**Kick-off: three-jaw pneumatic parallel gripper**

Our robot-cell customers load round blanks and rings into lathes. They need an air-driven gripper whose three jaws move together and centre the work, gripping from outside or inside. We plan 600 a year, at a works cost below 220 euros each.

**Performance**
- Stroke 8 mm per jaw, in 0.05 s.
- Grip 120 N per jaw in either direction, at 6 bar with 20 mm fingers. Some users fit fingers up to 58 mm long.
- Payload 1.8 kg held by friction, with a coefficient of 0.1 and a safety factor of 2.
- Static load on each jaw: 400 N along the gripper's axis, 15 Nm bending, 8 Nm twist.
- Filtered air, 3 to 8 bar, from a valve outside. No electrics inside.

**Size and surroundings**
- Without fingers: inside a 90 mm circle closed and a 110 mm circle open, and at most 50 mm high.
- At most 400 g, since every gram comes off the robot's payload.
- Dry indoor cells, IP40.

**It must fit**
- Robot adapter: three screws on a 42 mm circle, either M4 from the gripper's side or M5 from the robot's side, and two 3 mm dowels on the same circle.
- Air: two holes in the adapter, 12 mm apart, on a line 20.2 mm from the axis; or hoses with M5 fittings.
- Fingers: two M3 screws per jaw at 12 mm pitch, with 5 mm centring sleeves.
- Our dust cover: four M2.5 screws, 21 by 11 mm, beyond each jaw.
- Our push plate: three 5 mm spring posts on a 26.6 mm circle.
- End-position switches: flush M8 inductive (1.5 mm range), or magnetic ones for 4 mm C-slots.

Processes and suppliers are open. Please come back with a layout, the numbers behind it and an honest list of weak points.

## Design

## From a 1.8 kg workpiece to a bore

Holding 1.8 kg by friction takes 1.8 × 9.81 × 2 / 0.1 = 353 N in all, or 118 N a jaw. This agrees with the 120 N asked for. Closing is the harder direction if the piston rod takes area from that side.

With a 33 mm bore and a 7.95 mm rod, 806 mm² × 0.6 MPa = 483 N. I allow 30 N for seal drag, which leaves 151 N a jaw. A greased 45° ramp (friction 0.07) passes on 0.87 of that, 131 N. The guides take about another tenth with 20 mm fingers, so about 118 N reaches the work.

I would like a larger bore, but the 42 mm screw circle forbids it. The M5 threads reach in to 18.5 mm from the axis, and the bore's air undercuts reach out to 16.75 mm. That leaves a 1.75 mm wall.

## Making three jaws move as one

| Choice | Taken | Alternative | Why the alternative loses |
|---|---|---|---|
| Drive | one piston and a wedge | a cylinder for each jaw | the jaws move independently, so the work is not centred |
| Bore | 33 mm | 30 mm | (657 mm² × 0.6 − 30) / 3 × 0.87 × 0.9 = 95 N a jaw |
| Ramp | 45° | 30° to the piston's axis | piston travel is 8.2 / tan 30° = 14.2 mm; 6 mm more in the cylinder and again over the wedge makes 56 mm, over the 50 allowed |
| Jaw guide | T-guide in the body | two 5 mm rods a jaw | 15 Nm / (2 × 12.3 mm³) = 610 MPa in the rods |
| Body | cut from bar | die casting | a tool at, say, 30,000 euros adds 50 euros a piece in the first year, and bore and guides still need machining |

At 45° the jaws travel as far as the piston, less the play between them. The piston therefore travels 8.2 mm; with 8 mm, the jaws would move only about 7.8 mm.

## A hook that pushes and pulls

Each of the wedge's three arms ends in a slanted T-hook that runs in a T-slot in the jaw's inner end. Its back pushes the jaw out. Its underside pulls on two lips to draw the jaw in.

The hook is 7.6 mm wide, so it drops through the guide's 8 mm neck from above. It is 2.65 mm thick in a 2.8 mm slot. The 0.15 mm of play lets the slot run as hardened, which saves grinding inside a T-slot. The price is about 0.2 mm of lost motion at each jaw on reversal.

Open is the worst position: about 3.2 mm of each lip stays engaged, 3.2 × 2 × 2 = 13 mm². At 8 bar the pull is 644 / 3 / sin 45° = 304 N, or 24 MPa, and three times that when one jaw alone meets the work. That suits hardened steel on hardened steel.

If one finger meets the work alone, the stem takes the side load: 0.87 × 684 N = 595 N at 8 bar. Over the bush's 8 × 5.1 mm land that is 15 MPa on average, so the stem is case-hardened and runs in phosphor bronze. When open, the load acts about 14 mm above the bush; the higher pressure at its upper edge must still be worked out.

## Holding 15 Nm in an aluminium arm

The 400 g limit calls for an aluminium body; steel would weigh 2.9 times as much. Bare aluminium guides would gall, so they are hard anodised and the steel jaws are ground.

An open jaw is guided from 12.7 to 34.2 mm from the axis, 21.5 mm. Bending of 15 Nm becomes a couple of 15,000 / (2/3 × 21.5) = 1,050 N. The peak pressure is about 41 MPa on the 2.4 mm shoulders and 55 MPa on the narrower floor strips. The jaw's tail then reaches 11.2 mm from the axis, still 0.8 mm under the top cover.

## Stops, seals and air

The piston's hub stops on the rear cover, and the floor of its cup stops on the rod bush. Both stops leave 0.5 mm over the piston's faces, so air reaches them at once. The cup also holds a ring magnet for the magnetic switches, and the bush's flange dips through the magnet, which saves height.

X-rings squeezed 12% seal piston and rod with little drag. Each 1.5 mm air hole ends in an undercut, so no seal crosses its edge. For 8.2 mm in 0.05 s the air passes a hole at 855 / 1.77 × 0.164 = 79 m/s, well below the speed of sound.

Two M3 ports in the mounting face, with O-rings, join two M5 side ports. Plugs close the side ports. For hoses, the side plugs come out and two set screws close the bottom ports; until then they are kept in the rear cover's puller threads.

## Reporting both ends of the stroke

Two arms have seats for M8 switches that look up at the jaw. A steel cam under each of these jaws passes 0.84 mm over the switch. The jaw itself is relieved to 2.04 mm, outside the 1.5 mm range. An M2.5 spindle sets each cam over 14.9 mm, so one can report open and the other closed. Two C-slots take magnetic switches instead. There are no cables inside.

An empty switch seat would leave a 6.5 mm window into the guide, so a plug of 8.4 mm rubber cord sits in each until a switch takes its place. The third jaw has no cam; a blank block on the same two screws closes its 4 mm keyhole.

## Materials and processes at 600 a year

| Piece | Material | Process | What it asks of the shape |
|---|---|---|---|
| Housing | aluminium 6061-T6 | turned, milled, hard anodised, bore polished | guides run straight out through the arm ends |
| Jaw | stainless steel 420 | milled, air-hardened, ground | 0.5 mm run-out grooves beside the neck |
| Wedge | 16MnCr5 | turned, milled, case-hardened, ground | grinding relief under the head |
| Piston | aluminium 6061-T6 | turned, anodised | round throughout |
| Rod bush | phosphor bronze | turned | bore and seal groove in one chucking |
| Rear cover | aluminium 6061-T6 | turned, milled, anodised | spigot with three ears |
| Top cover | stainless steel 304 | laser-cut, countersunk | flat, 2 mm |
| Cam block, blank block, switch cam | steel C45 | milled, zinc plated | two set-ups each |
| Nameplate | aluminium 5052-H32 | laser-cut, anodised | flat, 0.3 mm |

Seals, magnet, screws, plugs and check valves are bought.

## Getting the wedge between the jaws

1. Fit the rod seal in its bush and press the bush into the roof from below.
2. Slide in the jaws and leave them 11.8 mm out from closed, clear of the hooks.
3. Hold the wedge about 11 mm over its seat, stem in the bush. Close the jaws evenly; they take the hooks and draw the wedge home.
4. Add piston, bonded seal and screw from below, then the rear cover.
5. Fit the top cover, cams and blocks, plugs, port seals and nameplate.

For service, two M3 screws take the place of any set screws kept in the rear cover and pull it out. Once the piston screw is undone, the piston and its seal can follow.

## Check against the brief

| Target | Verdict |
|---|---|
| 8 mm stroke | not shown: the piston travels 8.2 mm between fixed stops, and the hook's play leaves 8.2 − 0.2 = 8.0 mm at the jaw, with nothing over for the tolerances of stops and hook, which must be added to the travel; with the ramp of the grip row, the piston must travel 8.2 / tan 40° = 9.8 mm plus these tolerances |
| 0.05 s | to be tested, with 9.8 mm of piston travel and the check valves in the air lines |
| 120 N a jaw | closing just missed by the estimate, about 118 N; opening about 126 N; both to be tested; the ramp must go to 40° to the piston's axis, which with 4° of friction gives 151 / tan 44° × 0.9 = 141 N closing; the body grows about 3.2 mm taller, and the lips' engagement must be worked out again |
| 1.8 kg payload | to be tested; it rests on the same force |
| 400 N, 15 Nm, 8 Nm | to be tested; 55 MPa peak floor pressure in bending |
| 3 to 8 bar | to be tested for leakage; at 8 bar each rear-cover screw holds 684 / 3 = 228 N |
| 90 mm closed, 110 mm open | met, about 80 and 96 mm over the cam blocks' screws |
| 50 mm high | met, 44 mm; about 47.2 mm with the ramp at 40° |
| 400 g | to be weighed; estimate about 325 g, without the taller body and the check valves |
| IP40 | missed: switch seats and keyhole are closed, but gaps of about 1.5 mm stay open under the jaws, and the cams need them: may IP40 count with the buyer's dust cover on? |
| No electrics inside | met: no part is electric |
| Adapter, air ports, fingers, dust cover | met: screws and 3 mm dowels on 2 × 21 = 42 mm; ports 12 mm apart at 20.2 mm; M3 at 12 mm with 5 mm seats; M2.5 at 21 by 11 mm |
| Push plate | pattern met, 2 × 13.3 = 26.6 mm; 5 mm posts have no play in 5 mm holes, so housing and top cover need holes sized to the posts' tolerance: what is it? |
| Switches | to be tested; cam gap 0.84 mm against 1.5 mm range |
| 220 euros | not costed, quotes are needed before release; bar stock, no tooling and little grinding serve it, but the two check valves add to it |

Other weak spots: fingers of 58 mm press harder on the guides and lose grip force; how much is to be calculated. Without a spring, grip would be lost with the air, so we supply two pilot-operated check valves with each gripper, one for each chamber, each opened by pressure in the other's line. They go in the air lines just before the adapter or the M5 fittings, with a vent for service; how long they hold the work is to be tested. M5 plugs engage only 3 mm of thread.

## A grip still too weak

The model that follows doesn't have the 40° ramp, nor the longer piston travel and taller body that go with it. They hold up its release, as do the quotes and the buyer's answers on dust and on the push plate's posts. The two check valves aren't in the model either, since they sit outside the gripper in the air lines.

design.py (build123d, millimetres) builds the pieces and their assembly, and ends with product, the parts list, where each made piece names the folder of its shop programs. Its other words: bodies: what moves as one, the first standing still; joins: how the copies of a body hold; joints: a tree, each at 0 in the pose drawn; stops: copies that meet at the end of a range; loops: pins that close a linkage; couples: gears, screws, belts and cables; order: each copy with the way it comes from, and how far; show: about six seconds of the product at work; stands: false if it is held, hung or bolted down; mounted: what a wall, door or bench holds; along: threaded on before the wire is fixed; part_of: the larger machine; carries: the load of its use; yearly: how many are made in a year; spec: the ratings, loads, sizes and flows of such a product; aside: pushed off its place meanwhile; drives: what moves each axis; tools: tool points with their payload. Part 1 of 2:

FILE: design.py
"""Three-jaw pneumatic centric gripper: 33 mm bore, 74 mm across the arms, 8 mm stroke a jaw."""
from math import cos, radians, sin, sqrt, tan

from build123d import *


# Radial sizes (_R) run along an arm or a flat from the body's axis; heights (_Z) are from the mounting face.
ARMS = (90, 210, 330)
FLATS = (30, 150, 270)
SENSOR_ARMS = ARMS[:2]
SWITCH_FLAT, PORT_FLAT, PLATE_FLAT = FLATS
STROKE = 8.2  # of the piston; the hook's play takes 0.2 of it from each jaw
EDGE = 0.4  # chamfer of outside edges
LEAD = 0.3  # lead-in of seats and spigots
MOUTH = 0.2  # countersink of small holes
PITCH = {2: 0.4, 2.5: 0.45, 3: 0.5, 4: 0.7, 5: 0.8}  # ISO metric coarse
DRILL_POINT = 140

# Housing, outside
HEIGHT = 41
ARM_R, ARM_W, ARM_Z, ARM_BLEND = 34.2, 28, 24, 14
FLAT_R, FLAT_W, FACET_ANGLE, FACET_ROUND = 25, 18.6, 24, 4
FOOT_R = 24.8
PAD_R, PAD_W, PAD_BLEND = 27.2, 20, 5.5
PAD_Z = {arm: 11.5 if arm in SENSOR_ARMS else 16.5 for arm in ARMS}
LEDGE_Z, WALL_ANGLE, NOTCH_W = 29.5, 17, 7.5
MOUNT_R = 21  # ISO 4762 M4 from above
MOUNT_THREAD, MOUNT_DEPTH = 5, 10  # or M5 from below
DOWEL_ANGLES, DOWEL_D, DOWEL_DEPTH, DOWEL_DRILLED = (235, 355), 3, 4, 4.5  # H7, for ISO 8734 pins
END_SPAN, END_PITCH, END_THREAD, END_DOWEL, END_DEPTH = 21, 5.5, 2.5, 2.5, 5  # holes for a dust cover
END_Z = (ARM_Z + HEIGHT) / 2
SENSOR_R, SENSOR_D = 27.7, 8.2  # seat for a flush M8 inductive switch of 1.5 mm range
SENSOR_Z, SENSOR_WINDOW = 27, 6.5  # the switch's rim stops on a shoulder, 0.8 under the cam and 2 under the jaw
SEAT_PLUG_D, SEAT_PLUG_L = 8.4, 8  # rubber cord that closes an empty seat; 5 of it stay under the arm, to pull it out by
CLAMP_SPAN, CLAMP_Z, CLAMP_THREAD, CLAMP_DEPTH = 13, 17, 3, 5
C_SLOT_SPAN, C_SLOT_R, C_SLOT_D, C_SLOT_W = 14, 22.8, 4.2, 3  # two 4 mm C-slots for magnetic switches
POST_R, POST_D, POST_DEPTH = 13.3, 5, 10  # pockets for the spring posts of a push plate

# T-guides
GUIDE_W, GUIDE_Z, GUIDE_H, NECK_W, FLOOR_RELIEF = 14, 28, 8, 8, 0.5
GUIDE_PLAY = 0.08  # 0.03 of it goes to the hard coat

# Cylinder
BORE = 33  # H7, before the hard coat; polished after it
BOTTOM_Z, ROOF_T = 5.5, 5  # top of the rear cover, and the wall over the bore
PISTON_D, PISTON_T, END_GAP = BORE - 0.2, 5, 0.5  # the gap lets air reach the piston at both ends
HUB_D, HUB_H = 18, 2  # the hub stops on the rear cover, the floor of the piston's cup on the rod bush
PISTON_Z, PISTON_H = BOTTOM_Z + END_GAP - HUB_H, HUB_H + PISTON_T
ROOF_Z = BOTTOM_Z + PISTON_T + 2 * END_GAP + STROKE
CHAMBER_Z = ROOF_Z + ROOF_T
CHAMBER_R, CHAMBER_D, CHAMBER_CORNER = 22, 13.5, 3.2  # room for the wedge
BORE_LEAD, BORE_MOUTH = 0.8, 0.4  # the mouth is wider than the seals that go in
UNDERCUT_D, UNDERCUT_W, UNDERCUT_RAMP = 33.5, 1.6, 0.45  # the air holes end in undercuts, so that no seal touches their edges
X_CORD, X_GROOVE_W = 1.78, 2.15  # AS568 X-rings, lightly squeezed for air
PISTON_SEAL_ID, PISTON_GROOVE_D, PISTON_SEAL_H = 29.87, 29.85, HUB_H + 2.25  # size 025, squeezed 12%; it runs between the undercuts
ROD_SEAL_ID, ROD_GROOVE_D = 7.65, 11.1  # size 011, squeezed 12%
MAGNET_D, MAGNET_ID, MAGNET_T, GLUE_GAP = 27, 21, 3, 0.2  # 9 mT at the C-slots, 5 beside a steel mounting screw; switches need 3
CUP_Z = PISTON_Z + PISTON_H - MAGNET_T
PISTON_SCREW, PISTON_SCREW_L, PISTON_HOLE = 4, 10, 4.3  # tightened to 2 Nm, which the piston's web bears
HEAD_SEAT_D, HEAD_SEAT_DEPTH = 7.3, 0.8  # centres the bonded seal
BONDED_ID, BONDED_WEB, BONDED_OD, BONDED_T, BONDED_LIP = 4.5, 5.4, 7, 1, 0.15

ROD_BORE, BUSH_SEAT_D, BUSH_PRESS = 8, 13, 0.03  # both H7
BUSH_FLANGE_D, BUSH_LAND, BUSH_LEAD = 15, 0.9, 0.6
BUSH_Z = CUP_Z + STROKE
BUSH_FLANGE_T, BUSH_L = ROOF_Z - BUSH_Z, CHAMBER_Z - BUSH_Z

# Air: M5 side ports and M3 bottom ports, as (side, height of the port, height of its hole into the bore)
PORT_SPAN = 12
OPEN_PORT = (-PORT_SPAN / 2, 7, 5.8)  # under the piston
CLOSE_PORT = (PORT_SPAN / 2, 17.7, 18.9)  # over the piston
PORTS = (OPEN_PORT, CLOSE_PORT)
PORT_THREAD, PORT_DEPTH, PORT_FLOOR_R, JET_D = 5, 4.5, 18, 1.5  # for fittings with studs up to 4 long
SPOT_D, SPOT_R = 8.5, 24.7
FEED_R, FEED_THREAD, FEED_DEPTH = 20.2, 3, 4.5
FEED_SEAL_ID, FEED_CORD, FEED_SEAT_D, FEED_SEAT_DEPTH = 3, 1, 4.9, 0.8  # the seat grips its O-ring, and a flat adapter squeezes it 20%
FEED_PLUG_L, FEED_PLUG_KEY = 3, 1.5  # ISO 4026, coated with sealant; they close the bottom ports, under the face, when hoses go to the side ports
PLUG_D, PLUG_H, PLUG_L, PLUG_KEY, PLUG_WASHER_T = 8, 3.5, 4, 2.5, 1  # like all M5 air fittings, it engages only 3 mm

# Rear cover, sunk in the mounting face
REAR_D, REAR_Z, REAR_SEAT_Z, REAR_GAP = 34.8, 0.2, 2.4, 0.1
EAR_ANGLES, EAR_R, EAR_D, EAR_BLEND = tuple(arm - 20 for arm in ARMS), 20, 9, 2.2
SPIGOT_D = BORE - 0.08
O_RING_ID, O_CORD, O_GROOVE_D, O_GROOVE_W, O_GROOVE_Z = 30.5, 1.5, 30.6, 1.85, 3
DISH_D, WELL_D, WELL_Z = HUB_D + 1, 9, 1.3  # room for the piston's hub and screw
PULL_ANGLES, PULL_R, PULL_DEPTH, PULL_DRILLED = (0, 180), 12.5, 3.75, 4.5  # two blind M3 threads draw the cover out; the feed plugs are kept in them
REAR_SCREW, REAR_SCREW_L, REAR_HOLE, REAR_SINK = 3, 8, 3.4, 6.8  # ISO 10642

# Wedge, in the closed position
RAMP_ANGLE, RAMP_R = 45, 15  # the jaw's ramp meets its underside at RAMP_R
SLOT_W, SLOT_T, LIP_T, LIP_GAP = 8.4, 2.8, 2.5, 3.6  # slanted T-slot in the jaw
HOOK_W, WEB_W, HOOK_PLAY, LIP_CLEAR = 7.6, 3, 0.15, 0.3  # the play lets slot and hook run as hardened
WEDGE_D, WEDGE_BLEND, WEDGE_CLEAR = 29, 3.2, 0.3
STEM_D, STEM_RELIEF_D, STEM_RELIEF_W = ROD_BORE - 0.05, 7.6, 0.8
STEM_LEAD = 0.7  # a cone leads the stem into the rod seal
SOCKET_D, SOCKET_DEPTH = 7.2, 1.2
PILOT_D, PILOT_L = SOCKET_D - 0.1, SOCKET_DEPTH - 0.1
STEM_Z = CUP_Z - SOCKET_DEPTH
STEM_L = CHAMBER_Z + WEDGE_CLEAR - STEM_Z
WEDGE_H = HEIGHT - WEDGE_CLEAR - STROKE - STEM_Z
STEM_THREAD_DEPTH = 8

# Jaw, in the closed position
JAW_R, JAW_TOP = 33.2, 44
JAW_INNER_R = 3  # the tail stays 0.8 under the top cover when open
TAIL_W, TAIL_ANGLE = 9.2, 30  # the flange is mitred there, to clear its neighbours and lead it in
SLOPE_L, SLOPE_H = 1.5, 0.5  # lead-in of the shoulders and of the slot's lips
FLANGE_EDGE = 0.2  # clears the guide's corners
NECK_CLEAR, BACK_CLEAR = 0.3, 0.35  # only the ground flange guides the jaw
JAW_Z = GUIDE_Z + GUIDE_PLAY / 2
JAW_L, JAW_H = JAW_R - JAW_INNER_R, JAW_TOP - GUIDE_Z
JAW_W, JAW_T, JAW_NECK = GUIDE_W - GUIDE_PLAY, GUIDE_H - GUIDE_PLAY, NECK_W - NECK_CLEAR
JAW_BACK_H = HEIGHT - BACK_CLEAR - GUIDE_Z
FINGER_PAD_L, FINGER_PITCH, FINGER_INSET = 6.9, 12, 3.5
FINGER_THREAD, FINGER_DEPTH, SLEEVE_D, SLEEVE_DEPTH = 3, 7, 5, 2  # H7 seats for 5 h7 centring sleeves
RUNOUT_W, RUNOUT_DEPTH = 0.5, 0.4  # the grinding wheel's run-out at the neck's root
KEYHOLE_D, KEYHOLE_W, KEYHOLE_H = 4, 2.7, 3.6
KEYHOLE_L, KEYHOLE_SLOT_H = 18.4, 2.3
UNDER_W, UNDER_DEPTH, UNDER_CORNER = 10, 1, 2.2  # room for the cam's foot; it keeps the jaw 2 from the switch
UNDER_L = 21  # relief and keyhole slot run out through the ramp's foot

# Cam block and switch cam
BLOCK_W, BLOCK_H, BLOCK_T, BLOCK_CORNER = 12, 5.7, 4, 0.8
BLOCK_SPAN, BLOCK_SCREW, BLOCK_SCREW_L, BLOCK_HOLE, BLOCK_DEPTH = 8.4, 2, 8, 2.2, 4.5
LOCK_ID, LOCK_OD, LOCK_T = 2.1, 4.4, 0.5  # DIN 127 B
SPINDLE, SPINDLE_L, SPINDLE_SEAT_D, SPINDLE_SEAT_DEPTH, KEY_HOLE = 2.5, 18, 4.6, 3.25, 2.5
FRICTION_ID, FRICTION_CORD = 2.5, 1  # O-ring on the spindle's head, squeezed 25%
CAM_D, CAM_W, CAM_L, CAM_DROP, CAM_BLEND = 3.9, 2.3, 3.5, 3.8, 0.8  # the neck's blends clear the keyhole's corners, and the foot the guide's floor
CAM_FOOT_W, CAM_FOOT_T = 7, 0.8  # as wide as the switch's active face
SWITCH_REACH, SWITCH_TRAVEL = 2, 0.5  # a switch is on within 2 of its cam's middle, and is set to the last 0.5 of the stroke
CAM_SET = (SENSOR_R - SWITCH_REACH + SWITCH_TRAVEL - STROKE, SENSOR_R + SWITCH_REACH - SWITCH_TRAVEL)  # to report open, and closed
CAM_R = {arm: middle - CAM_L / 2 for arm, middle in zip(SENSOR_ARMS, CAM_SET)}
CAM_ENDS = (JAW_R - KEYHOLE_L, JAW_R - CAM_L)  # against the keyhole's floor, and against the spindle's head

# Top cover and nameplate
COVER_T, COVER_FLAT_R, COVER_ARM_R, COVER_ROUND = 2, 17, 16.5, 2
COVER_NOTCH_R, COVER_NOTCH_W, COVER_NOTCH_ROUND = 12, 8.6, 1
COVER_SCREW_R, COVER_SCREW_SPAN = 13.8, 13.8
COVER_SCREW, COVER_SCREW_L, COVER_HOLE, COVER_SINK = 2.5, 5, 2.9, 5.7  # ISO 10642
PLATE_W, PLATE_H, PLATE_T, PLATE_ROUND, PLATE_Z = 12.7, 8.7, 0.3, 2.5, 16.7

# Bought screws, by thread: head diameter, head height, key
CAP_HEAD = {2: (3.8, 2, 1.5), 2.5: (4.5, 2.5, 2)}
BUTTON_HEAD = {4: (7.6, 2.2, 2.5)}
BLOCK_SCREW_ROUND = 0.5
SUNK_HEAD = {2.5: (5.6, 1.55, 1.5), 3: (6.72, 1.86, 2)}

BASE = (Align.CENTER, Align.CENTER, Align.MIN)
HANGING = (Align.CENTER, Align.CENTER, Align.MAX)
FLIP = Rot(180, 0, 0)


def at(angle, r, side=0.0):
    """The point r along the direction angle, and side to the left of it."""
    a = radians(angle)
    return r * cos(a) - side * sin(a), r * sin(a) + side * cos(a)


def facing(angle, r, z=0.0):
    """The upright plane that looks outward at r: x to the side, y up."""
    return Plane((*at(angle, r), z), x_dir=(*at(angle, 0, 1), 0), z_dir=(*at(angle, 1), 0))


def ramp(x, z):
    """The plane of a ramp through (x, 0, z); it looks inward and down, and its x runs across the jaw."""
    return Plane((x, 0, z), x_dir=(0, 1, 0), z_dir=(-cos(radians(RAMP_ANGLE)), 0, -sin(radians(RAMP_ANGLE))))


def corners(sketch, *points):
    """The sketch's corners that lie as far from the axis as one of the points."""
    return [v for v in sketch.vertices() if any(abs(Vector(v).length - Vector(*p).length) < 1e-4 for p in points)]


def three_arms(*half):
    """Corner points round all three arms, from the (r, side) points of one half arm, tip first."""
    return [at(arm, r, side) for arm in ARMS for r, side in [(r, -s) for r, s in half[::-1]] + list(half)]


def tap_drill(thread):
    return round(thread - PITCH[thread], 2)


def drill_depth(thread, depth):
    """The tap drill runs on past the thread, for the tap's lead."""
    return depth + 1.6 * PITCH[thread]


def point_length(d):
    return d / 2 / tan(radians(DRILL_POINT / 2))


def turned(*profile):
    """A body of revolution about z, from (radius, height) points."""
    with BuildPart() as body:
        with BuildSketch(Plane.XZ):
            Polygon(*profile, align=None)
        revolve(axis=Axis.Z)
    return body.part


def drilled_hole(d, depth, mouth=MOUTH):
    r = d / 2
    rim = [(r + mouth, 0), (r, -mouth)] if mouth else [(r, 0)]
    return turned((0, 0), *rim, (r, -depth), (0, -depth - point_length(d)))


def tapped_hole(thread, depth, drilled=None, mouth=MOUTH):
    r, core, end = thread / 2, tap_drill(thread) / 2, drilled or drill_depth(thread, depth)
    rim = [(r + mouth, 0), (r, -mouth)] if mouth else [(r, 0)]
    return turned((0, 0), *rim, (r, -depth), (core, -depth), (core, -end), (0, -end - point_length(2 * core)))


def edge_break(plane, length, size=EDGE):
    """What a chamfer takes off the edge that runs along the plane's x axis."""
    with BuildPart() as cut:
        with Locations(plane):
            Box(length, size * sqrt(2), size * sqrt(2), rotation=(45, 0, 0))
    return cut.part


ARM_ROOT_R = (FLAT_R - ARM_W / 2 * sin(radians(60))) / cos(radians(60))  # an arm's side meets the flat
ARM_STRAIGHT_R = ARM_ROOT_R + ARM_BLEND * tan(radians(15))
LEDGE_W = 2 * (at(60, ARM_ROOT_R, -ARM_W / 2)[1] - ARM_BLEND * tan(radians(15)))
COVER_SCREWS = [at(flat, COVER_SCREW_R, side * COVER_SCREW_SPAN / 2) for flat in FLATS for side in (-1, 1)]
COVER_THREAD_DEPTH = COVER_SCREW_L - COVER_T + 0.75
REAR_THREAD_DEPTH = REAR_SCREW_L - (REAR_SEAT_Z - REAR_Z) + 1
FINGER_X = (-FINGER_INSET, -FINGER_INSET - FINGER_PITCH)
FEEDS = [at(PORT_FLAT, FEED_R, side) for side, _, _ in PORTS]


def bore_wall():
    """(radius, height) points from the bore's mouth to its roof, with an undercut at each air hole."""
    r, wide = BORE / 2, UNDERCUT_D / 2
    low, high, upper = OPEN_PORT[2] - UNDERCUT_W / 2, OPEN_PORT[2] + UNDERCUT_W / 2, CLOSE_PORT[2] - UNDERCUT_W / 2
    return [(r + BORE_MOUTH, REAR_SEAT_Z), (r, REAR_SEAT_Z + BORE_LEAD), (r, low - UNDERCUT_RAMP), (wide, low), (wide, high), (r, high + UNDERCUT_RAMP),
            (r, upper - UNDERCUT_RAMP), (wide, upper), (wide, ROOF_Z)]


def body_outline():
    """The cylinder body with its three pads: flat, facet, blend, pad."""
    shoulder = at(60, FLAT_R, -FLAT_W / 2)
    root = (shoulder[0] + (shoulder[1] - PAD_W / 2) * tan(radians(60 - FACET_ANGLE)), PAD_W / 2)
    with BuildSketch() as outline:
        Polygon(*three_arms((ARM_R, PAD_W / 2), root, shoulder), align=None)
        fillet(corners(outline, root), PAD_BLEND)
        fillet(corners(outline, shoulder), FACET_ROUND)
        with PolarLocations(PAD_R + ARM_W / 2, 3, ARMS[0]):
            Rectangle(ARM_W, ARM_W, mode=Mode.SUBTRACT)
    return outline.sketch


def foot_outline():
    """The mounting face: the body's outline without its pads."""
    with BuildSketch() as outline:
        add(body_outline())
        with PolarLocations(FOOT_R + ARM_W / 2, 3, ARMS[0]):
            Rectangle(ARM_W, ARM_W, mode=Mode.SUBTRACT)
        with Locations([at(arm, SENSOR_R) for arm in SENSOR_ARMS]):
            Circle(SENSOR_D / 2, mode=Mode.SUBTRACT)
    return outline.sketch


def band_outline():
    """The arms under the ledges, where they blend into the flats."""
    root = (ARM_ROOT_R, ARM_W / 2)
    with BuildSketch() as outline:
        Polygon(*three_arms((ARM_R, ARM_W / 2), root), align=None)
        fillet(corners(outline, root), ARM_BLEND)
    return outline.sketch


def head_outline(notched=True):
    """The arms over the ledges: a shallow vee between two arms, notched for the mounting screw."""
    bend = (ARM_STRAIGHT_R - ARM_BLEND * tan(radians(30 - WALL_ANGLE) / 2), ARM_W / 2)
    r, side = at(-60, *bend)
    valley = r + side * tan(radians(WALL_ANGLE))
    with BuildSketch() as outline:
        points = three_arms((ARM_R, ARM_W / 2), bend)
        Polygon(*[p for k, arm in enumerate(ARMS) for p in points[4 * k:4 * k + 4] + [at(arm + 60, valley)]], align=None)
        fillet(corners(outline, bend), ARM_BLEND)
        if notched:
            with PolarLocations(MOUNT_R + NOTCH_W / 2, 3, FLATS[0]):
                SlotCenterToCenter(NOTCH_W, NOTCH_W, mode=Mode.SUBTRACT)
    return outline.sketch


def rear_outline(gap=0.0):
    """The rear cover's flange with its three ears; with a gap, the recess that takes it."""
    with BuildSketch() as outline:
        Circle(REAR_D / 2 + gap)
        with PolarLocations(EAR_R, 3, EAR_ANGLES[0]):
            Circle(EAR_D / 2 + gap)
        fillet([v for v in outline.vertices() if abs(Vector(v).length - REAR_D / 2 - gap) < 1e-4 and abs(v.Y) > 1e-4], EAR_BLEND - gap)
    return outline.sketch


def make_housing():
    with BuildPart() as housing:
        # Cylinder body, with a pad under each arm
        extrude(body_outline(), amount=ARM_Z)
        for arm in ARMS:
            with BuildSketch(facing(arm, FOOT_R)):
                Rectangle(ARM_W, 2 * PAD_Z[arm])
            extrude(amount=PAD_R - FOOT_R, mode=Mode.SUBTRACT)
        with Locations([at(arm, SENSOR_R) for arm in SENSOR_ARMS]):
            Cylinder(SENSOR_D / 2, ARM_Z, align=BASE, mode=Mode.SUBTRACT)
        chamfer(housing.faces().sort_by(Axis.Z)[0].edges(), EDGE)

        # Arms and ledges
        extrude(Plane.XY.offset(ARM_Z) * band_outline(), amount=LEDGE_Z - ARM_Z)
        extrude(Plane.XY.offset(LEDGE_Z) * head_outline(), amount=HEIGHT - LEDGE_Z)
        chamfer(housing.faces().sort_by(Axis.Z)[-1].edges(), EDGE)
        for arm, flat in zip(ARMS, FLATS):
            add(edge_break(facing(flat, FLAT_R, LEDGE_Z), LEDGE_W), mode=Mode.SUBTRACT)
            add(edge_break(facing(arm, PAD_R, PAD_Z[arm]), PAD_W + 1), mode=Mode.SUBTRACT)
            add(edge_break(facing(arm, ARM_R, ARM_Z), ARM_W), mode=Mode.SUBTRACT)
            for side in (-1, 1):
                middle = (*at(arm, (ARM_R + ARM_STRAIGHT_R) / 2, side * ARM_W / 2), ARM_Z)
                add(edge_break(Plane(middle, x_dir=(*at(arm, 1), 0)), ARM_R - ARM_STRAIGHT_R), mode=Mode.SUBTRACT)

        # T-guides, with a lead-in at each mouth
        for arm in ARMS:
            with BuildSketch(facing(arm, 0)):
                with Locations((0, GUIDE_Z)):
                    Rectangle(GUIDE_W, GUIDE_H, align=(Align.CENTER, Align.MIN))
                with Locations((0, GUIDE_Z - FLOOR_RELIEF)):
                    Rectangle(NECK_W, HEIGHT, align=(Align.CENTER, Align.MIN))
            extrude(amount=ARM_R, mode=Mode.SUBTRACT)
            for side in (-1, 1):
                middle = (*at(arm, ARM_R, side * GUIDE_W / 2), GUIDE_Z + GUIDE_H / 2)
                add(edge_break(Plane(middle, x_dir=(0, 0, 1), z_dir=(*at(arm, 1), 0)), GUIDE_H - 1, LEAD), mode=Mode.SUBTRACT)

        # Wedge chamber
        with BuildSketch(Plane.XY.offset(CHAMBER_Z)):
            Circle(CHAMBER_D / 2)
            with PolarLocations(CHAMBER_R / 2, 3, ARMS[0]):
                RectangleRounded(CHAMBER_R, NECK_W, CHAMBER_CORNER)
        extrude(amount=HEIGHT, mode=Mode.SUBTRACT)

        # Rear cover's recess, cylinder bore, and the rod bush's seat
        extrude(rear_outline(REAR_GAP), amount=REAR_SEAT_Z, mode=Mode.SUBTRACT)
        seat = BUSH_SEAT_D / 2
        add(turned((0, REAR_SEAT_Z), *bore_wall(), (seat + LEAD, ROOF_Z), (seat, ROOF_Z + LEAD), (seat, CHAMBER_Z), (0, CHAMBER_Z)), mode=Mode.SUBTRACT)

        # Holes in the mounting face
        with Locations([Pos(*at(flat, MOUNT_R), 0) * FLIP for flat in FLATS]):
            add(tapped_hole(MOUNT_THREAD, MOUNT_DEPTH, LEDGE_Z), mode=Mode.SUBTRACT)
        with Locations([Pos(*at(angle, MOUNT_R), 0) * FLIP for angle in DOWEL_ANGLES]):
            add(drilled_hole(DOWEL_D, DOWEL_DRILLED), mode=Mode.SUBTRACT)
        with Locations([Pos(*at(angle, EAR_R), REAR_SEAT_Z) * FLIP for angle in EAR_ANGLES]):
            add(tapped_hole(REAR_SCREW, REAR_THREAD_DEPTH), mode=Mode.SUBTRACT)

        # Holes in the top face and the ledges
        with Locations([(*p, HEIGHT) for p in COVER_SCREWS]):
            add(tapped_hole(COVER_SCREW, COVER_THREAD_DEPTH), mode=Mode.SUBTRACT)
        with Locations([(*at(flat, POST_R), HEIGHT) for flat in FLATS]):
            add(drilled_hole(POST_D, POST_DEPTH), mode=Mode.SUBTRACT)
        with Locations([(*at(flat, MOUNT_R), LEDGE_Z) for flat in FLATS]):
            add(drilled_hole(tap_drill(MOUNT_THREAD), 1), mode=Mode.SUBTRACT)

        # Holes in the arm ends
        for arm in ARMS:
            with Locations(facing(arm, ARM_R, END_Z)):
                with GridLocations(END_SPAN, 2 * END_PITCH, 2, 2):
                    add(tapped_hole(END_THREAD, END_DEPTH, mouth=0), mode=Mode.SUBTRACT)
                with GridLocations(END_SPAN, 0, 2, 1):
                    add(drilled_hole(END_DOWEL, END_DEPTH, 0), mode=Mode.SUBTRACT)

        # Sensor seats end at a shoulder, with a window through the guide's floor; two threads take the user's clamp
        for arm in SENSOR_ARMS:
            with Locations((*at(arm, SENSOR_R), ARM_Z)):
                Cylinder(SENSOR_D / 2, SENSOR_Z - ARM_Z, align=BASE, mode=Mode.SUBTRACT)
                Cylinder(SENSOR_WINDOW / 2, GUIDE_Z - ARM_Z, align=BASE, mode=Mode.SUBTRACT)
            with Locations(facing(arm, PAD_R, CLAMP_Z)):
                with GridLocations(CLAMP_SPAN, 0, 2, 1):
                    add(tapped_hole(CLAMP_THREAD, CLAMP_DEPTH), mode=Mode.SUBTRACT)

        # C-slots, open at both ends
        with BuildSketch(Plane.XY.rotated((0, 0, SWITCH_FLAT))):
            with Locations([(C_SLOT_R, side * C_SLOT_SPAN / 2) for side in (-1, 1)]):
                Circle(C_SLOT_D / 2)
                Rectangle(C_SLOT_D, C_SLOT_W, align=(Align.MIN, Align.CENTER))
        extrude(amount=HEIGHT, mode=Mode.SUBTRACT)

        # Air: each bottom port rises into a side port, and a small hole leads on into the bore
        for side, port_z, jet_z in PORTS:
            with Locations(facing(PORT_FLAT, SPOT_R)):
                with Locations((side, port_z)):
                    Cylinder(SPOT_D / 2, 1, align=BASE, mode=Mode.SUBTRACT)
                    Cylinder(PORT_THREAD / 2, PORT_DEPTH, align=HANGING, mode=Mode.SUBTRACT)
                    Cylinder(tap_drill(PORT_THREAD) / 2, SPOT_R - PORT_FLOOR_R, align=HANGING, mode=Mode.SUBTRACT)
                with Locations((side, jet_z)):
                    Cylinder(JET_D / 2, SPOT_R - BORE / 2 + 2, align=HANGING, mode=Mode.SUBTRACT)
            with Locations(Pos(*at(PORT_FLAT, FEED_R, side), 0) * FLIP):
                add(tapped_hole(FEED_THREAD, FEED_DEPTH, port_z), mode=Mode.SUBTRACT)
                Cylinder(FEED_SEAT_D / 2, FEED_SEAT_DEPTH, align=HANGING, mode=Mode.SUBTRACT)
    return housing.part


def make_rod_bush():
    """Stands on its flange, which holds the rod seal; the land above the seal guides the wedge."""
    r, groove, flange, sleeve = ROD_BORE / 2, ROD_GROOVE_D / 2, BUSH_FLANGE_D / 2, (BUSH_SEAT_D + BUSH_PRESS) / 2
    with BuildPart() as bush:
        with BuildSketch(Plane.XZ):
            Polygon((r, 0), (flange - LEAD, 0), (flange, LEAD), (flange, BUSH_FLANGE_T), (sleeve, BUSH_FLANGE_T), (sleeve, BUSH_L - BUSH_LEAD),
                    (sleeve - LEAD, BUSH_L), (r + LEAD, BUSH_L), (r, BUSH_L - LEAD), align=None)
        revolve(axis=Axis.Z)
        with Locations((0, 0, BUSH_LAND)):
            Cylinder(groove, X_GROOVE_W, align=BASE, mode=Mode.SUBTRACT)
    return bush.part


def jaw_outline(stock=0.0):
    """The flange from above, mitred at its tail; stock lies on the flanks."""
    wide, tail = JAW_W / 2 + stock, TAIL_W / 2
    mitre = (wide - tail) * tan(radians(TAIL_ANGLE)) - JAW_L
    with BuildSketch() as outline:
        Polygon((0, -wide), (0, wide), (mitre, wide), (-JAW_L, tail), (-JAW_L, -tail), (mitre, -wide), align=None)
    return outline.sketch


def make_jaw():
    """Origin under the outer end; +x points outward."""
    with BuildPart() as jaw:
        # T-section, mitred at the tail
        with BuildSketch(Plane.YZ) as section:
            Rectangle(JAW_W, JAW_T, align=(Align.CENTER, Align.MIN))
            chamfer(section.vertices(), FLANGE_EDGE)
            Rectangle(JAW_NECK, JAW_BACK_H, align=(Align.CENTER, Align.MIN))
            with Locations((0, JAW_T)):
                with GridLocations(JAW_NECK + RUNOUT_W, 0, 2, 1):
                    Rectangle(RUNOUT_W, RUNOUT_DEPTH, align=(Align.CENTER, Align.MAX), mode=Mode.SUBTRACT)
        extrude(amount=-JAW_L)
        extrude(jaw_outline(), amount=JAW_H, mode=Mode.INTERSECT)

        # Finger pads, each with a sleeve seat and a thread
        with BuildSketch(Plane.XY.offset(JAW_BACK_H)):
            with Locations((0, 0), (-FINGER_PITCH, 0)):
                Rectangle(FINGER_PAD_L, JAW_NECK, align=(Align.MAX, Align.CENTER))
        extrude(amount=JAW_H - JAW_BACK_H)
        with Locations([(x, 0, JAW_H) for x in FINGER_X]):
            r = SLEEVE_D / 2
            add(turned((0, 0), (r + MOUTH, 0), (r, -MOUTH), (r, -SLEEVE_DEPTH), (0, -SLEEVE_DEPTH)), mode=Mode.SUBTRACT)
            add(tapped_hole(FINGER_THREAD, FINGER_DEPTH), mode=Mode.SUBTRACT)

        # Slanted T-slot for the wedge's hook; its corners and the hook's are sharp, as T-slot cutters leave them
        slope = ramp(RAMP_R - JAW_R, 0)
        for width, start, depth in ((SLOT_W, 0, SLOT_T), (LIP_GAP, SLOT_T, LIP_T), (2 * JAW_W, SLOT_T + LIP_T, JAW_H)):
            with BuildSketch(slope.offset(start)):
                Rectangle(width, 2 * JAW_L)
            extrude(amount=depth, mode=Mode.SUBTRACT)

        # Lead-in slope across the ends of the shoulders and lips
        with BuildSketch(Plane.XZ):
            with Locations((-JAW_L, JAW_T)):
                Polygon((0, -SLOPE_H), (2 * SLOPE_L, SLOPE_H), (0, SLOPE_H), align=None)
        extrude(amount=JAW_W, both=True, mode=Mode.SUBTRACT)

        # Keyhole slot for the switch cam, and the relief under it
        with BuildSketch():
            RectangleRounded(2 * UNDER_L, UNDER_W, UNDER_CORNER)
        extrude(amount=UNDER_DEPTH, mode=Mode.SUBTRACT)
        with BuildSketch():
            SlotOverall(2 * UNDER_L, KEYHOLE_W)
        extrude(amount=KEYHOLE_SLOT_H, mode=Mode.SUBTRACT)
        with Locations(facing(0, 0, KEYHOLE_H)):
            Hole(KEYHOLE_D / 2, KEYHOLE_L)
            with GridLocations(BLOCK_SPAN, 0, 2, 1):
                add(tapped_hole(BLOCK_SCREW, BLOCK_DEPTH), mode=Mode.SUBTRACT)
    return jaw.part


def wedge_outline():
    root = (HOOK_W / 2 / tan(radians(60)), HOOK_W / 2)
    with BuildSketch() as outline:
        with PolarLocations(WEDGE_D / 2, 3, ARMS[0]):
            Rectangle(WEDGE_D, HOOK_W)
        fillet(corners(outline, root), WEDGE_BLEND)
        Circle(WEDGE_D / 2, mode=Mode.INTERSECT)
    return outline.sketch


def make_wedge():
    """Origin at the stem's end."""
    with BuildPart() as wedge:
        # Three arms, with a lead-in all round their underside
        extrude(Plane.XY.offset(STEM_L) * wedge_outline(), amount=WEDGE_H - STEM_L)
        chamfer(wedge.faces().sort_by(Axis.Z)[0].edges(), LEAD)

        # Stem: the piston rod, with a pilot for the piston and a grinding relief under the head
        r, pilot, relief = STEM_D / 2, PILOT_D / 2, STEM_RELIEF_D / 2
        add(turned((0, 0), (pilot - MOUTH, 0), (pilot, MOUTH), (pilot, PILOT_L), (r, PILOT_L + STEM_LEAD),
                   (r, STEM_L - STEM_RELIEF_W), (relief, STEM_L - STEM_RELIEF_W / 2), (relief, STEM_L), (0, STEM_L)))
        with Locations(FLIP):
            add(tapped_hole(PISTON_SCREW, STEM_THREAD_DEPTH), mode=Mode.SUBTRACT)

        # Each arm is cut to a slanted T-hook
        for arm in ARMS:
            slope = Plane(Rot(0, 0, arm) * ramp(RAMP_R, JAW_Z - STEM_Z).location)
            with BuildSketch(slope.offset(HOOK_PLAY / 2)):
                Rectangle(2 * HOOK_W, WEDGE_D)
            extrude(amount=-HOOK_W, mode=Mode.SUBTRACT)
            with BuildSketch(slope.offset(SLOT_T - HOOK_PLAY / 2)):
                Rectangle(JAW_W, WEDGE_D)
                Rectangle(WEB_W, WEDGE_D, mode=Mode.SUBTRACT)
            extrude(amount=HOOK_PLAY / 2 + LIP_T + LIP_CLEAR, mode=Mode.SUBTRACT)
    return wedge.part


def make_piston():
    """Stands on its hub. It is round throughout, so it goes on at any angle."""
    cup, floor = (MAGNET_D + GLUE_GAP) / 2, PISTON_H - MAGNET_T
    with BuildPart() as piston:
        # Rim with its seal groove, and the hub
        with Locations((0, 0, HUB_H)):
            Cylinder(PISTON_D / 2, PISTON_T, align=BASE)
        chamfer(piston.edges().filter_by(GeomType.CIRCLE), LEAD)
        Cylinder(HUB_D / 2, HUB_H, align=BASE)
        with BuildSketch(Plane.XY.offset(PISTON_SEAL_H)):
            Circle(BORE / 2)
            Circle(PISTON_GROOVE_D / 2, mode=Mode.SUBTRACT)
        extrude(amount=X_GROOVE_W / 2, both=True, mode=Mode.SUBTRACT)

        # Cup for the magnet, socket for the stem, and the screw's hole
        socket = SOCKET_D / 2
        add(turned((0, PISTON_H), (cup + LEAD, PISTON_H), (cup, PISTON_H - LEAD), (cup, floor), (socket + MOUTH, floor), (socket, floor - MOUTH),
                   (socket, floor - SOCKET_DEPTH), (0, floor - SOCKET_DEPTH)), mode=Mode.SUBTRACT)
        with Locations(FLIP):
            CounterBoreHole(PISTON_HOLE / 2, HEAD_SEAT_D / 2, HEAD_SEAT_DEPTH)
    return piston.part


def make_rear_cover():
    """Origin on the housing's mounting face."""
    r, groove = SPIGOT_D / 2, O_GROOVE_D / 2
    with BuildPart() as cover:
        extrude(Plane.XY.offset(REAR_Z) * rear_outline(), amount=REAR_SEAT_Z - REAR_Z)
        add(turned((0, REAR_SEAT_Z), (r, REAR_SEAT_Z), (r, O_GROOVE_Z), (groove, O_GROOVE_Z), (groove, O_GROOVE_Z + O_GROOVE_W),
                   (r, O_GROOVE_Z + O_GROOVE_W), (r, BOTTOM_Z - LEAD), (r - LEAD, BOTTOM_Z), (0, BOTTOM_Z)))
        with Locations((0, 0, BOTTOM_Z)):
            CounterBoreHole(WELL_D / 2, DISH_D / 2, BOTTOM_Z - PISTON_Z, BOTTOM_Z - WELL_Z)
        with Locations([Pos(*at(angle, PULL_R), REAR_Z) * FLIP for angle in PULL_ANGLES]):
            add(turned((0, 0), (FEED_THREAD / 2 + MOUTH, 0), (FEED_THREAD / 2, -MOUTH), (FEED_THREAD / 2, -PULL_DEPTH), (0, -PULL_DEPTH)), mode=Mode.SUBTRACT)
            Cylinder(tap_drill(FEED_THREAD) / 2, PULL_DRILLED, align=HANGING, mode=Mode.SUBTRACT)
        with Locations([Pos(*at(angle, EAR_R), REAR_Z) * FLIP for angle in EAR_ANGLES]):
            CounterSinkHole(REAR_HOLE / 2, REAR_SINK / 2, REAR_SEAT_Z - REAR_Z, 90)
    return cover.part


def cover_outline():
    corner = (COVER_ARM_R, (COVER_FLAT_R - COVER_ARM_R * cos(radians(60))) / sin(radians(60)))
    with BuildSketch() as outline:
        Polygon(*three_arms(corner), align=None)
        fillet(outline.vertices(), COVER_ROUND)
        with PolarLocations(COVER_NOTCH_R + COVER_ARM_R / 2, 3, ARMS[0]):
            Rectangle(COVER_ARM_R, COVER_NOTCH_W, mode=Mode.SUBTRACT)
        fillet(corners(outline, (COVER_NOTCH_R, COVER_NOTCH_W / 2), (COVER_ARM_R, COVER_NOTCH_W / 2)), COVER_NOTCH_ROUND)
    return outline.sketch


def make_top_cover():
    with BuildPart() as cover:
        extrude(cover_outline(), amount=COVER_T)
        with Locations([(*at(flat, POST_R), COVER_T) for flat in FLATS]):
            Hole(POST_D / 2)
        with Locations([(*p, COVER_T) for p in COVER_SCREWS]):
            CounterSinkHole(COVER_HOLE / 2, COVER_SINK / 2, counter_sink_angle=90)
    return cover.part


def block_outline():
    with BuildSketch() as outline:
        RectangleRounded(BLOCK_W, BLOCK_H, BLOCK_CORNER)
    return outline.sketch


def make_cam_block():
    """Stands on the face that meets the jaw. It holds the spindle's head, and squeezes the friction ring that keeps the setting."""
    with BuildPart() as block:
        extrude(block_outline(), amount=BLOCK_T)
        chamfer(block.faces().sort_by(Axis.Z)[-1].edges(), MOUTH)
        with Locations(FLIP):
            CounterBoreHole(KEY_HOLE / 2, SPINDLE_SEAT_D / 2, SPINDLE_SEAT_DEPTH)
            with GridLocations(BLOCK_SPAN, 0, 2, 1):
                Hole(BLOCK_HOLE / 2)
    return block.part


def make_blank_block():
    """Closes the keyhole of the jaw that has no switch cam. Stands on the face that meets the jaw."""
    with BuildPart() as block:
        extrude(block_outline(), amount=BLOCK_T)
        chamfer(block.faces().sort_by(Axis.Z)[-1].edges(), MOUTH)
        with Locations(FLIP):
            with GridLocations(BLOCK_SPAN, 0, 2, 1):
                Hole(BLOCK_HOLE / 2)
    return block.part


def cam_outline():
    with BuildSketch() as outline:
        Circle(CAM_D / 2)
        Rectangle(CAM_W, CAM_DROP, align=(Align.CENTER, Align.MAX))
        fillet([v for v in outline.vertices() if -CAM_D / 2 < v.Y < -0.1], CAM_BLEND)
        with Locations((0, -CAM_DROP)):
            Rectangle(CAM_FOOT_W, CAM_FOOT_T, align=(Align.CENTER, Align.MIN))
        fillet(corners(outline, (CAM_W / 2, CAM_DROP - CAM_FOOT_T)), CAM_BLEND)
    return outline.sketch


def make_switch_cam():
    """A barrel that slides in the jaw's keyhole, with a foot that passes over the switch."""
    with BuildPart() as cam:
        extrude(cam_outline(), amount=CAM_L)
        chamfer(cam.faces().sort_by(Axis.Z)[0].edges(), MOUTH)
        Hole(SPINDLE / 2)
    return cam.part


def plate_outline():
    with BuildSketch() as outline:
        RectangleRounded(PLATE_W, PLATE_H, PLATE_ROUND)
    return outline.sketch


def make_nameplate():
    with BuildPart() as plate:
        extrude(plate_outline(), amount=PLATE_T)
    return plate.part


# Bought parts

def socket_screw(head, thread, length, key, top, socket):
    """A shank under a head of (radius, height) points, with a hexagon socket in the head's top."""
    r, tip = thread / 2, 0.6 * PITCH[thread]
    with BuildPart() as screw:
        add(turned((0, -length), (r - tip, -length), (r, tip - length), *head, (0, top)))
        with BuildSketch(Plane.XY.offset(top)):
            RegularPolygon(key / 2, 6, major_radius=False)
        extrude(amount=-socket, mode=Mode.SUBTRACT)
    return screw.part


def cap_screw(thread, length, d, h, key):
    return socket_screw([(thread / 2, 0), (d / 2, 0), (d / 2, 0.9 * h), (d / 2 - 0.1 * h, h)], thread, length, key, h, 0.55 * h)


def sunk_screw(thread, length, d, h, key):
    return socket_screw([(thread / 2, -h), (d / 2, 0)], thread, length, key, 0, 0.7 * h)


def ring(inside, outside, t):
    return turned((inside / 2, 0), (outside / 2, 0), (outside / 2, t), (inside / 2, t))


def x_ring(inside):
    lobe = X_CORD / 4.5
    with BuildPart() as seal:
        with BuildSketch(Plane.XZ):
            with Locations(((inside + X_CORD) / 2, 0)):
                Rectangle(X_CORD - lobe, X_CORD - lobe)
                with GridLocations(X_CORD - 2 * lobe, X_CORD - 2 * lobe, 2, 2):
                    Circle(lobe)
        revolve(axis=Axis.Z)
    return seal.part


def make_piston_seal():
    return x_ring(PISTON_SEAL_ID)


def make_rod_seal():
    return x_ring(ROD_SEAL_ID)


def o_ring(inside, cord):
    with BuildPart() as seal:
        Torus((inside + cord) / 2, cord / 2)
    return seal.part


def make_cover_seal():
    return o_ring(O_RING_ID, O_CORD)


def make_friction_ring():
    return o_ring(FRICTION_ID, FRICTION_CORD)


def make_feed_seal():
    return o_ring(FEED_SEAL_ID, FEED_CORD)


def make_seat_plug():
    with BuildPart() as plug:
        Cylinder(SEAT_PLUG_D / 2, SEAT_PLUG_L, align=HANGING)
    return plug.part


def make_bonded_seal_ring():
    return ring(BONDED_WEB, BONDED_OD, BONDED_T)


def make_bonded_seal_lip():
    r, web = BONDED_ID / 2, BONDED_WEB / 2
    crest, high = (r + web) / 2, BONDED_T + BONDED_LIP
    return turned((r, 0.3), (r + 0.1, -BONDED_LIP), (crest, -BONDED_LIP), (web, 0), (web, BONDED_T), (crest, high), (r + 0.1, high), (r, BONDED_T - 0.3))


def make_magnet():
    with BuildPart() as magnet:
        Cylinder(MAGNET_D / 2, MAGNET_T, align=BASE)
        Hole(MAGNET_ID / 2)
        chamfer(magnet.edges().filter_by(GeomType.CIRCLE), LEAD)
    return magnet.part


def make_piston_screw():
    d, h, key = BUTTON_HEAD[PISTON_SCREW]
    dome = [(PISTON_SCREW / 2, 0), (d / 2, 0), (d / 2, 0.15 * h), (0.45 * d, 0.4 * h), (0.35 * d, 0.75 * h), (0.21 * d, h)]
    return socket_screw(dome, PISTON_SCREW, PISTON_SCREW_L, key, h, 0.6 * h)


def make_block_screw():
    d, h, key = CAP_HEAD[BLOCK_SCREW]
    with BuildPart() as screw:
        add(socket_screw([(BLOCK_SCREW / 2, 0), (d / 2, 0), (d / 2, h)], BLOCK_SCREW, BLOCK_SCREW_L, key, h, 0.55 * h))
        fillet(screw.edges().filter_by(GeomType.CIRCLE).sort_by(Axis.Z)[-1], BLOCK_SCREW_ROUND)
    return screw.part


def make_cam_spindle():
    return cap_screw(SPINDLE, SPINDLE_L, *CAP_HEAD[SPINDLE])


def make_rear_screw():
    return sunk_screw(REAR_SCREW, REAR_SCREW_L, *SUNK_HEAD[REAR_SCREW])


def make_cover_screw():
    return sunk_screw(COVER_SCREW, COVER_SCREW_L, *SUNK_HEAD[COVER_SCREW])


def make_port_plug():
    return cap_screw(PORT_THREAD, PLUG_L, PLUG_D, PLUG_H, PLUG_KEY)


def make_feed_plug():
    return socket_screw([(FEED_THREAD / 2, 0)], FEED_THREAD, FEED_PLUG_L, FEED_PLUG_KEY, 0, 0.4 * FEED_PLUG_L)


def make_plug_washer():
    return ring(PORT_THREAD + 0.1, PLUG_D, PLUG_WASHER_T)


def make_lock_washer():
    with BuildPart() as washer:
        add(ring(LOCK_ID, LOCK_OD, LOCK_T))
        Box(0.3, LOCK_OD, LOCK_T, align=(Align.CENTER, Align.MAX, Align.MIN), mode=Mode.SUBTRACT)
    return washer.part

CAM_Z = JAW_Z + KEYHOLE_H
HEAD_SEAT_Z = PISTON_Z + HEAD_SEAT_DEPTH

if __name__ == "__main__":
    jaw, friction_ring, cam_block, switch_cam = make_jaw(), make_friction_ring(), make_cam_block(), make_switch_cam()
    rear_screw, cover_screw, block_screw, cam_spindle = make_rear_screw(), make_cover_screw(), make_block_screw(), make_cam_spindle()
    lock_washer, port_plug, plug_washer = make_lock_washer(), make_port_plug(), make_plug_washer()
    feed_seal, feed_plug, seat_plug = make_feed_seal(), make_feed_plug(), make_seat_plug()
    jaw_ends = [facing(arm, JAW_R, CAM_Z).location for arm in SENSOR_ARMS]
    blank_end = facing(ARMS[2], JAW_R, CAM_Z).location
    block_holes = [end * Pos(side * BLOCK_SPAN / 2, 0, BLOCK_T) for end in (*jaw_ends, blank_end) for side in (-1, 1)]
    port_faces = [facing(PORT_FLAT, SPOT_R).location * Pos(side, z) for side, z, _ in PORTS]
    cover_head_z = HEIGHT + COVER_T - (COVER_SINK - SUNK_HEAD[COVER_SCREW][0]) / 2
    rear_head_z = REAR_Z + (REAR_SINK - SUNK_HEAD[REAR_SCREW][0]) / 2
    assembly = Compound(children=[
        Location() * make_housing(),  # Housing-1
        *[Rot(0, 0, arm) * Pos(JAW_R, 0, JAW_Z) * jaw for arm in ARMS],  # Jaw
        Pos(0, 0, STEM_Z) * make_wedge(),  # Wedge-1
        Pos(0, 0, BUSH_Z) * make_rod_bush(),  # Rod bush-1
        Pos(0, 0, BUSH_Z + BUSH_LAND + X_GROOVE_W / 2) * make_rod_seal(),  # Rod seal-1
        Pos(0, 0, PISTON_Z) * make_piston(),  # Piston-1
        Pos(0, 0, PISTON_Z + PISTON_SEAL_H) * make_piston_seal(),  # Piston seal-1
        Pos(0, 0, CUP_Z) * make_magnet(),  # Magnet-1
        Pos(0, 0, HEAD_SEAT_Z - BONDED_T) * make_bonded_seal_ring(),  # Bonded seal ring-1
        Pos(0, 0, HEAD_SEAT_Z - BONDED_T) * make_bonded_seal_lip(),  # Bonded seal lip-1
        Pos(0, 0, HEAD_SEAT_Z - BONDED_T) * FLIP * make_piston_screw(),  # Piston screw-1
        Location() * make_rear_cover(),  # Rear cover-1
        Pos(0, 0, O_GROOVE_Z + O_GROOVE_W / 2) * make_cover_seal(),  # Cover seal-1
        *[Pos(*at(angle, EAR_R), rear_head_z) * FLIP * rear_screw for angle in EAR_ANGLES],  # Rear screw
        Pos(0, 0, HEIGHT) * make_top_cover(),  # Top cover-1
        *[Pos(*p, cover_head_z) * cover_screw for p in COVER_SCREWS],  # Cover screw
        *[facing(arm, CAM_R[arm], CAM_Z).location * switch_cam for arm in SENSOR_ARMS],  # Switch cam
        *[end * cam_spindle for end in jaw_ends],  # Cam spindle
        *[end * Pos(0, 0, (CAP_HEAD[SPINDLE][1] + SPINDLE_SEAT_DEPTH) / 2) * friction_ring for end in jaw_ends],  # Friction ring
        *[end * cam_block for end in jaw_ends],  # Cam block
        blank_end * make_blank_block(),  # Blank block-1
        *[hole * lock_washer for hole in block_holes],  # Lock washer
        *[hole * Pos(0, 0, LOCK_T) * block_screw for hole in block_holes],  # Block screw
        *[face * plug_washer for face in port_faces],  # Plug washer
        *[face * Pos(0, 0, PLUG_WASHER_T) * port_plug for face in port_faces],  # Port plug
        *[Pos(*feed, FEED_SEAT_DEPTH - FEED_CORD / 2) * feed_seal for feed in FEEDS],  # Feed seal
        *[Pos(*at(angle, PULL_R), REAR_Z) * FLIP * feed_plug for angle in PULL_ANGLES],  # Feed plug
        *[Pos(*at(arm, SENSOR_R), SENSOR_Z) * seat_plug for arm in SENSOR_ARMS],  # Seat plug
        facing(PLATE_FLAT, FLAT_R, PLATE_Z).location * make_nameplate(),  # Nameplate-1
    ])


def outward(angle):
    return [*at(angle, 1), 0]


def copies(name, count):
    return [f"{name}-{k + 1}" for k in range(count)]


def cam_parts(k):
    """What is fast to jaw k of those that have a switch cam."""
    return [f"Friction ring-{k}", f"Cam block-{k}", *(f"{name}-{n}" for name in ("Lock washer", "Block screw") for n in (2 * k - 1, 2 * k))]


def cam_joints(k, arm):
    """A key through the block turns the spindle, which draws the cam along its keyhole."""
    place = {"on": f"jaw {k}", "axis": outward(arm)}
    inner, outer = (end - CAM_R[arm] for end in CAM_ENDS)
    return [
        {"name": f"cam {k}", "type": "slide", "moves": f"cam {k}", "at": [*at(arm, CAM_R[arm] + CAM_L / 2), CAM_Z], "range": [inner, outer], **place},
        {"name": f"spindle {k}", "type": "hinge", "moves": f"spindle {k}", "at": [*at(arm, JAW_R), CAM_Z], "range": [outer / CAM_RATIO, inner / CAM_RATIO],
         "holds_by": [f"Friction ring-{k}", f"Cam spindle-{k}"], **place},
    ]


def cam_steps(k, arm):
    return [
        {"group": f"cam {k}", "steps": [{"put": [f"Switch cam-{k}"]}, {"put": [f"Cam spindle-{k}"], "from": outward(arm), "travel": 15}]},
        {"put": [f"@cam {k}"], "from": outward(arm), "travel": 20},
        {"group": f"block {k}", "steps": [{"put": [f"Cam block-{k}"]}, {"put": [f"Friction ring-{k}"], "from": outward(arm + 180), "travel": 10}]},
        {"put": [f"@block {k}"], "from": outward(arm), "travel": 10},
        {"put": [f"Lock washer-{2 * k - 1}", f"Lock washer-{2 * k}"], "from": outward(arm), "travel": 10},
        {"put": [f"Block screw-{2 * k - 1}", f"Block screw-{2 * k}"], "from": outward(arm), "travel": 15},
    ]


UP, DOWN = [0, 0, 1], [0, 0, -1]
CAM_RATIO = -PITCH[SPINDLE] / 360
JAW_PARKED = WEDGE_D / 2 + WEDGE_CLEAR - JAW_INNER_R
FINGER_L = 58
BONDED_SEAL = "bonded seal M4, 4.5 x 7 x 1, nitrile"

product = {
    "name": "Three-jaw pneumatic centric gripper, 33 mm bore, long stroke",
    "yearly": 600,
    "pieces": {
        "Housing": {"folder": "housing", "material": "aluminium 6061-T6", "finish": "#9a8f70 anodised aluminium"},
        "Jaw": {"folder": "jaw", "material": "stainless steel 420", "finish": "stainless steel"},
        "Wedge": {"folder": "wedge", "material": "case-hardening steel 16MnCr5", "finish": "steel"},
        "Piston": {"folder": "piston", "material": "aluminium 6061-T6", "finish": "anodised aluminium"},
        "Rod bush": {"folder": "rod_bush", "material": "phosphor bronze", "finish": "bronze"},
        "Rear cover": {"folder": "rear_cover", "material": "aluminium 6061-T6", "finish": "#9a8f70 anodised aluminium"},
        "Top cover": {"folder": "top_cover", "material": "stainless steel 304", "finish": "stainless steel"},
        "Cam block": {"folder": "cam_block", "material": "steel C45", "finish": "zinc steel"},
        "Blank block": {"folder": "blank_block", "material": "steel C45", "finish": "zinc steel"},
        "Switch cam": {"folder": "switch_cam", "material": "steel C45", "finish": "zinc steel"},
        "Nameplate": {"folder": "nameplate", "material": "aluminium 5052-H32", "finish": "#2f4043 anodised aluminium"},
        "Piston seal": {"bought": "X-ring 29.87 x 1.78, NBR 70", "material": "rubber NBR", "finish": "black rubber", "grams": 0.3},
        "Rod seal": {"bought": "X-ring 7.65 x 1.78, NBR 70", "material": "rubber NBR", "finish": "black rubber", "grams": 0.1},
        "Cover seal": {"bought": "ORING 30.5x1.5", "material": "rubber NBR"},
        "Bonded seal ring": {"bought": BONDED_SEAL, "material": "zinc steel", "finish": "zinc steel", "grams": 0.12},
        "Bonded seal lip": {"bought": BONDED_SEAL, "material": "rubber NBR", "finish": "black rubber", "grams": 0.01},
        "Magnet": {"bought": "ring magnet 27 x 21 x 3, magnetised along, neodymium N42", "material": "neodymium magnet", "finish": "nickel", "grams": 5},
        "Piston screw": {"bought": "ISO7380 M4x10"},
        "Rear screw": {"bought": "ISO10642 M3x8"},
        "Cover screw": {"bought": "ISO10642 M2.5x5", "finish": "stainless steel"},
        "Cam spindle": {"bought": "ISO4762 M2.5x18", "finish": "stainless steel"},
        "Friction ring": {"bought": "ORING 2.5x1", "material": "rubber NBR"},
        "Block screw": {"bought": "ISO4762 M2x8", "finish": "stainless steel"},
        "Lock washer": {"bought": "spring lock washer M2, DIN 127 B, 2.1 x 4.4 x 0.5", "material": "stainless steel", "finish": "stainless steel", "grams": 0.04},
        "Port plug": {"bought": "blanking plug M5, hexagon socket 2.5, nickel-plated brass", "material": "brass", "finish": "nickel", "grams": 1.9,
                      "threads": [{"male": True, "d": PORT_THREAD, "pitch": PITCH[PORT_THREAD], "from": [0, 0, 0], "to": [0, 0, -PLUG_L]}]},
        "Plug washer": {"bought": "sealing washer M5, 5.1 x 8 x 1, nylon", "material": "PA6", "finish": "white plastic", "grams": 0.03},
        "Feed seal": {"bought": "ORING 3x1", "material": "rubber NBR"},
        "Feed plug": {"bought": "ISO4026 M3x3", "finish": "stainless steel"},
        "Seat plug": {"bought": "O-ring cord 8.4, NBR 70, cut 8 long", "material": "rubber NBR", "finish": "black rubber", "grams": 0.5},
    },
    "bodies": {
        "housing": ["Housing-1"],
        "piston": ["Piston-1", "Wedge-1", "Piston seal-1", "Piston screw-1", "Bonded seal ring-1", "Bonded seal lip-1", "Magnet-1"],
        "jaw 1": ["Jaw-1", *cam_parts(1)],
        "jaw 2": ["Jaw-2", *cam_parts(2)],
        "jaw 3": ["Jaw-3", "Blank block-1", "Lock washer-5", "Lock washer-6", "Block screw-5", "Block screw-6"],
        **{f"cam {k}": [f"Switch cam-{k}"] for k in (1, 2)},
        **{f"spindle {k}": [f"Cam spindle-{k}"] for k in (1, 2)},
    },
    "joins": [["Nameplate-1", "Housing-1", "glue"], ["Magnet-1", "Piston-1", "glue"], ["Rod bush-1", "Housing-1", "press"],
              *([part, "Housing-1", "press"] for part in copies("Feed seal", 2) + copies("Seat plug", 2))],
    "joints": [
        {"name": "piston", "type": "slide", "on": "housing", "moves": "piston", "at": [0, 0, ROOF_Z], "axis": UP, "range": [0, STROKE]},
        *({"name": f"jaw {k}", "type": "slide", "on": "housing", "moves": f"jaw {k}", "at": [*at(arm, JAW_R - JAW_L / 2), GUIDE_Z + GUIDE_H / 2],
           "axis": outward(arm), "range": [0, STROKE]} for k, arm in enumerate(ARMS, 1)),
        *(joint for k, arm in enumerate(SENSOR_ARMS, 1) for joint in cam_joints(k, arm)),
    ],
    "stops": [{"joint": "piston", "at": 0, "between": ["Piston-1", "Rear cover-1"]}, {"joint": "piston", "at": STROKE, "between": ["Piston-1", "Rod bush-1"]},
              *({"joint": f"cam {k}", "at": end - CAM_R[arm], "between": [f"Switch cam-{k}", f"{met}-{k}"]}
                for k, arm in enumerate(SENSOR_ARMS, 1) for end, met in zip(CAM_ENDS, ("Jaw", "Cam spindle")))],
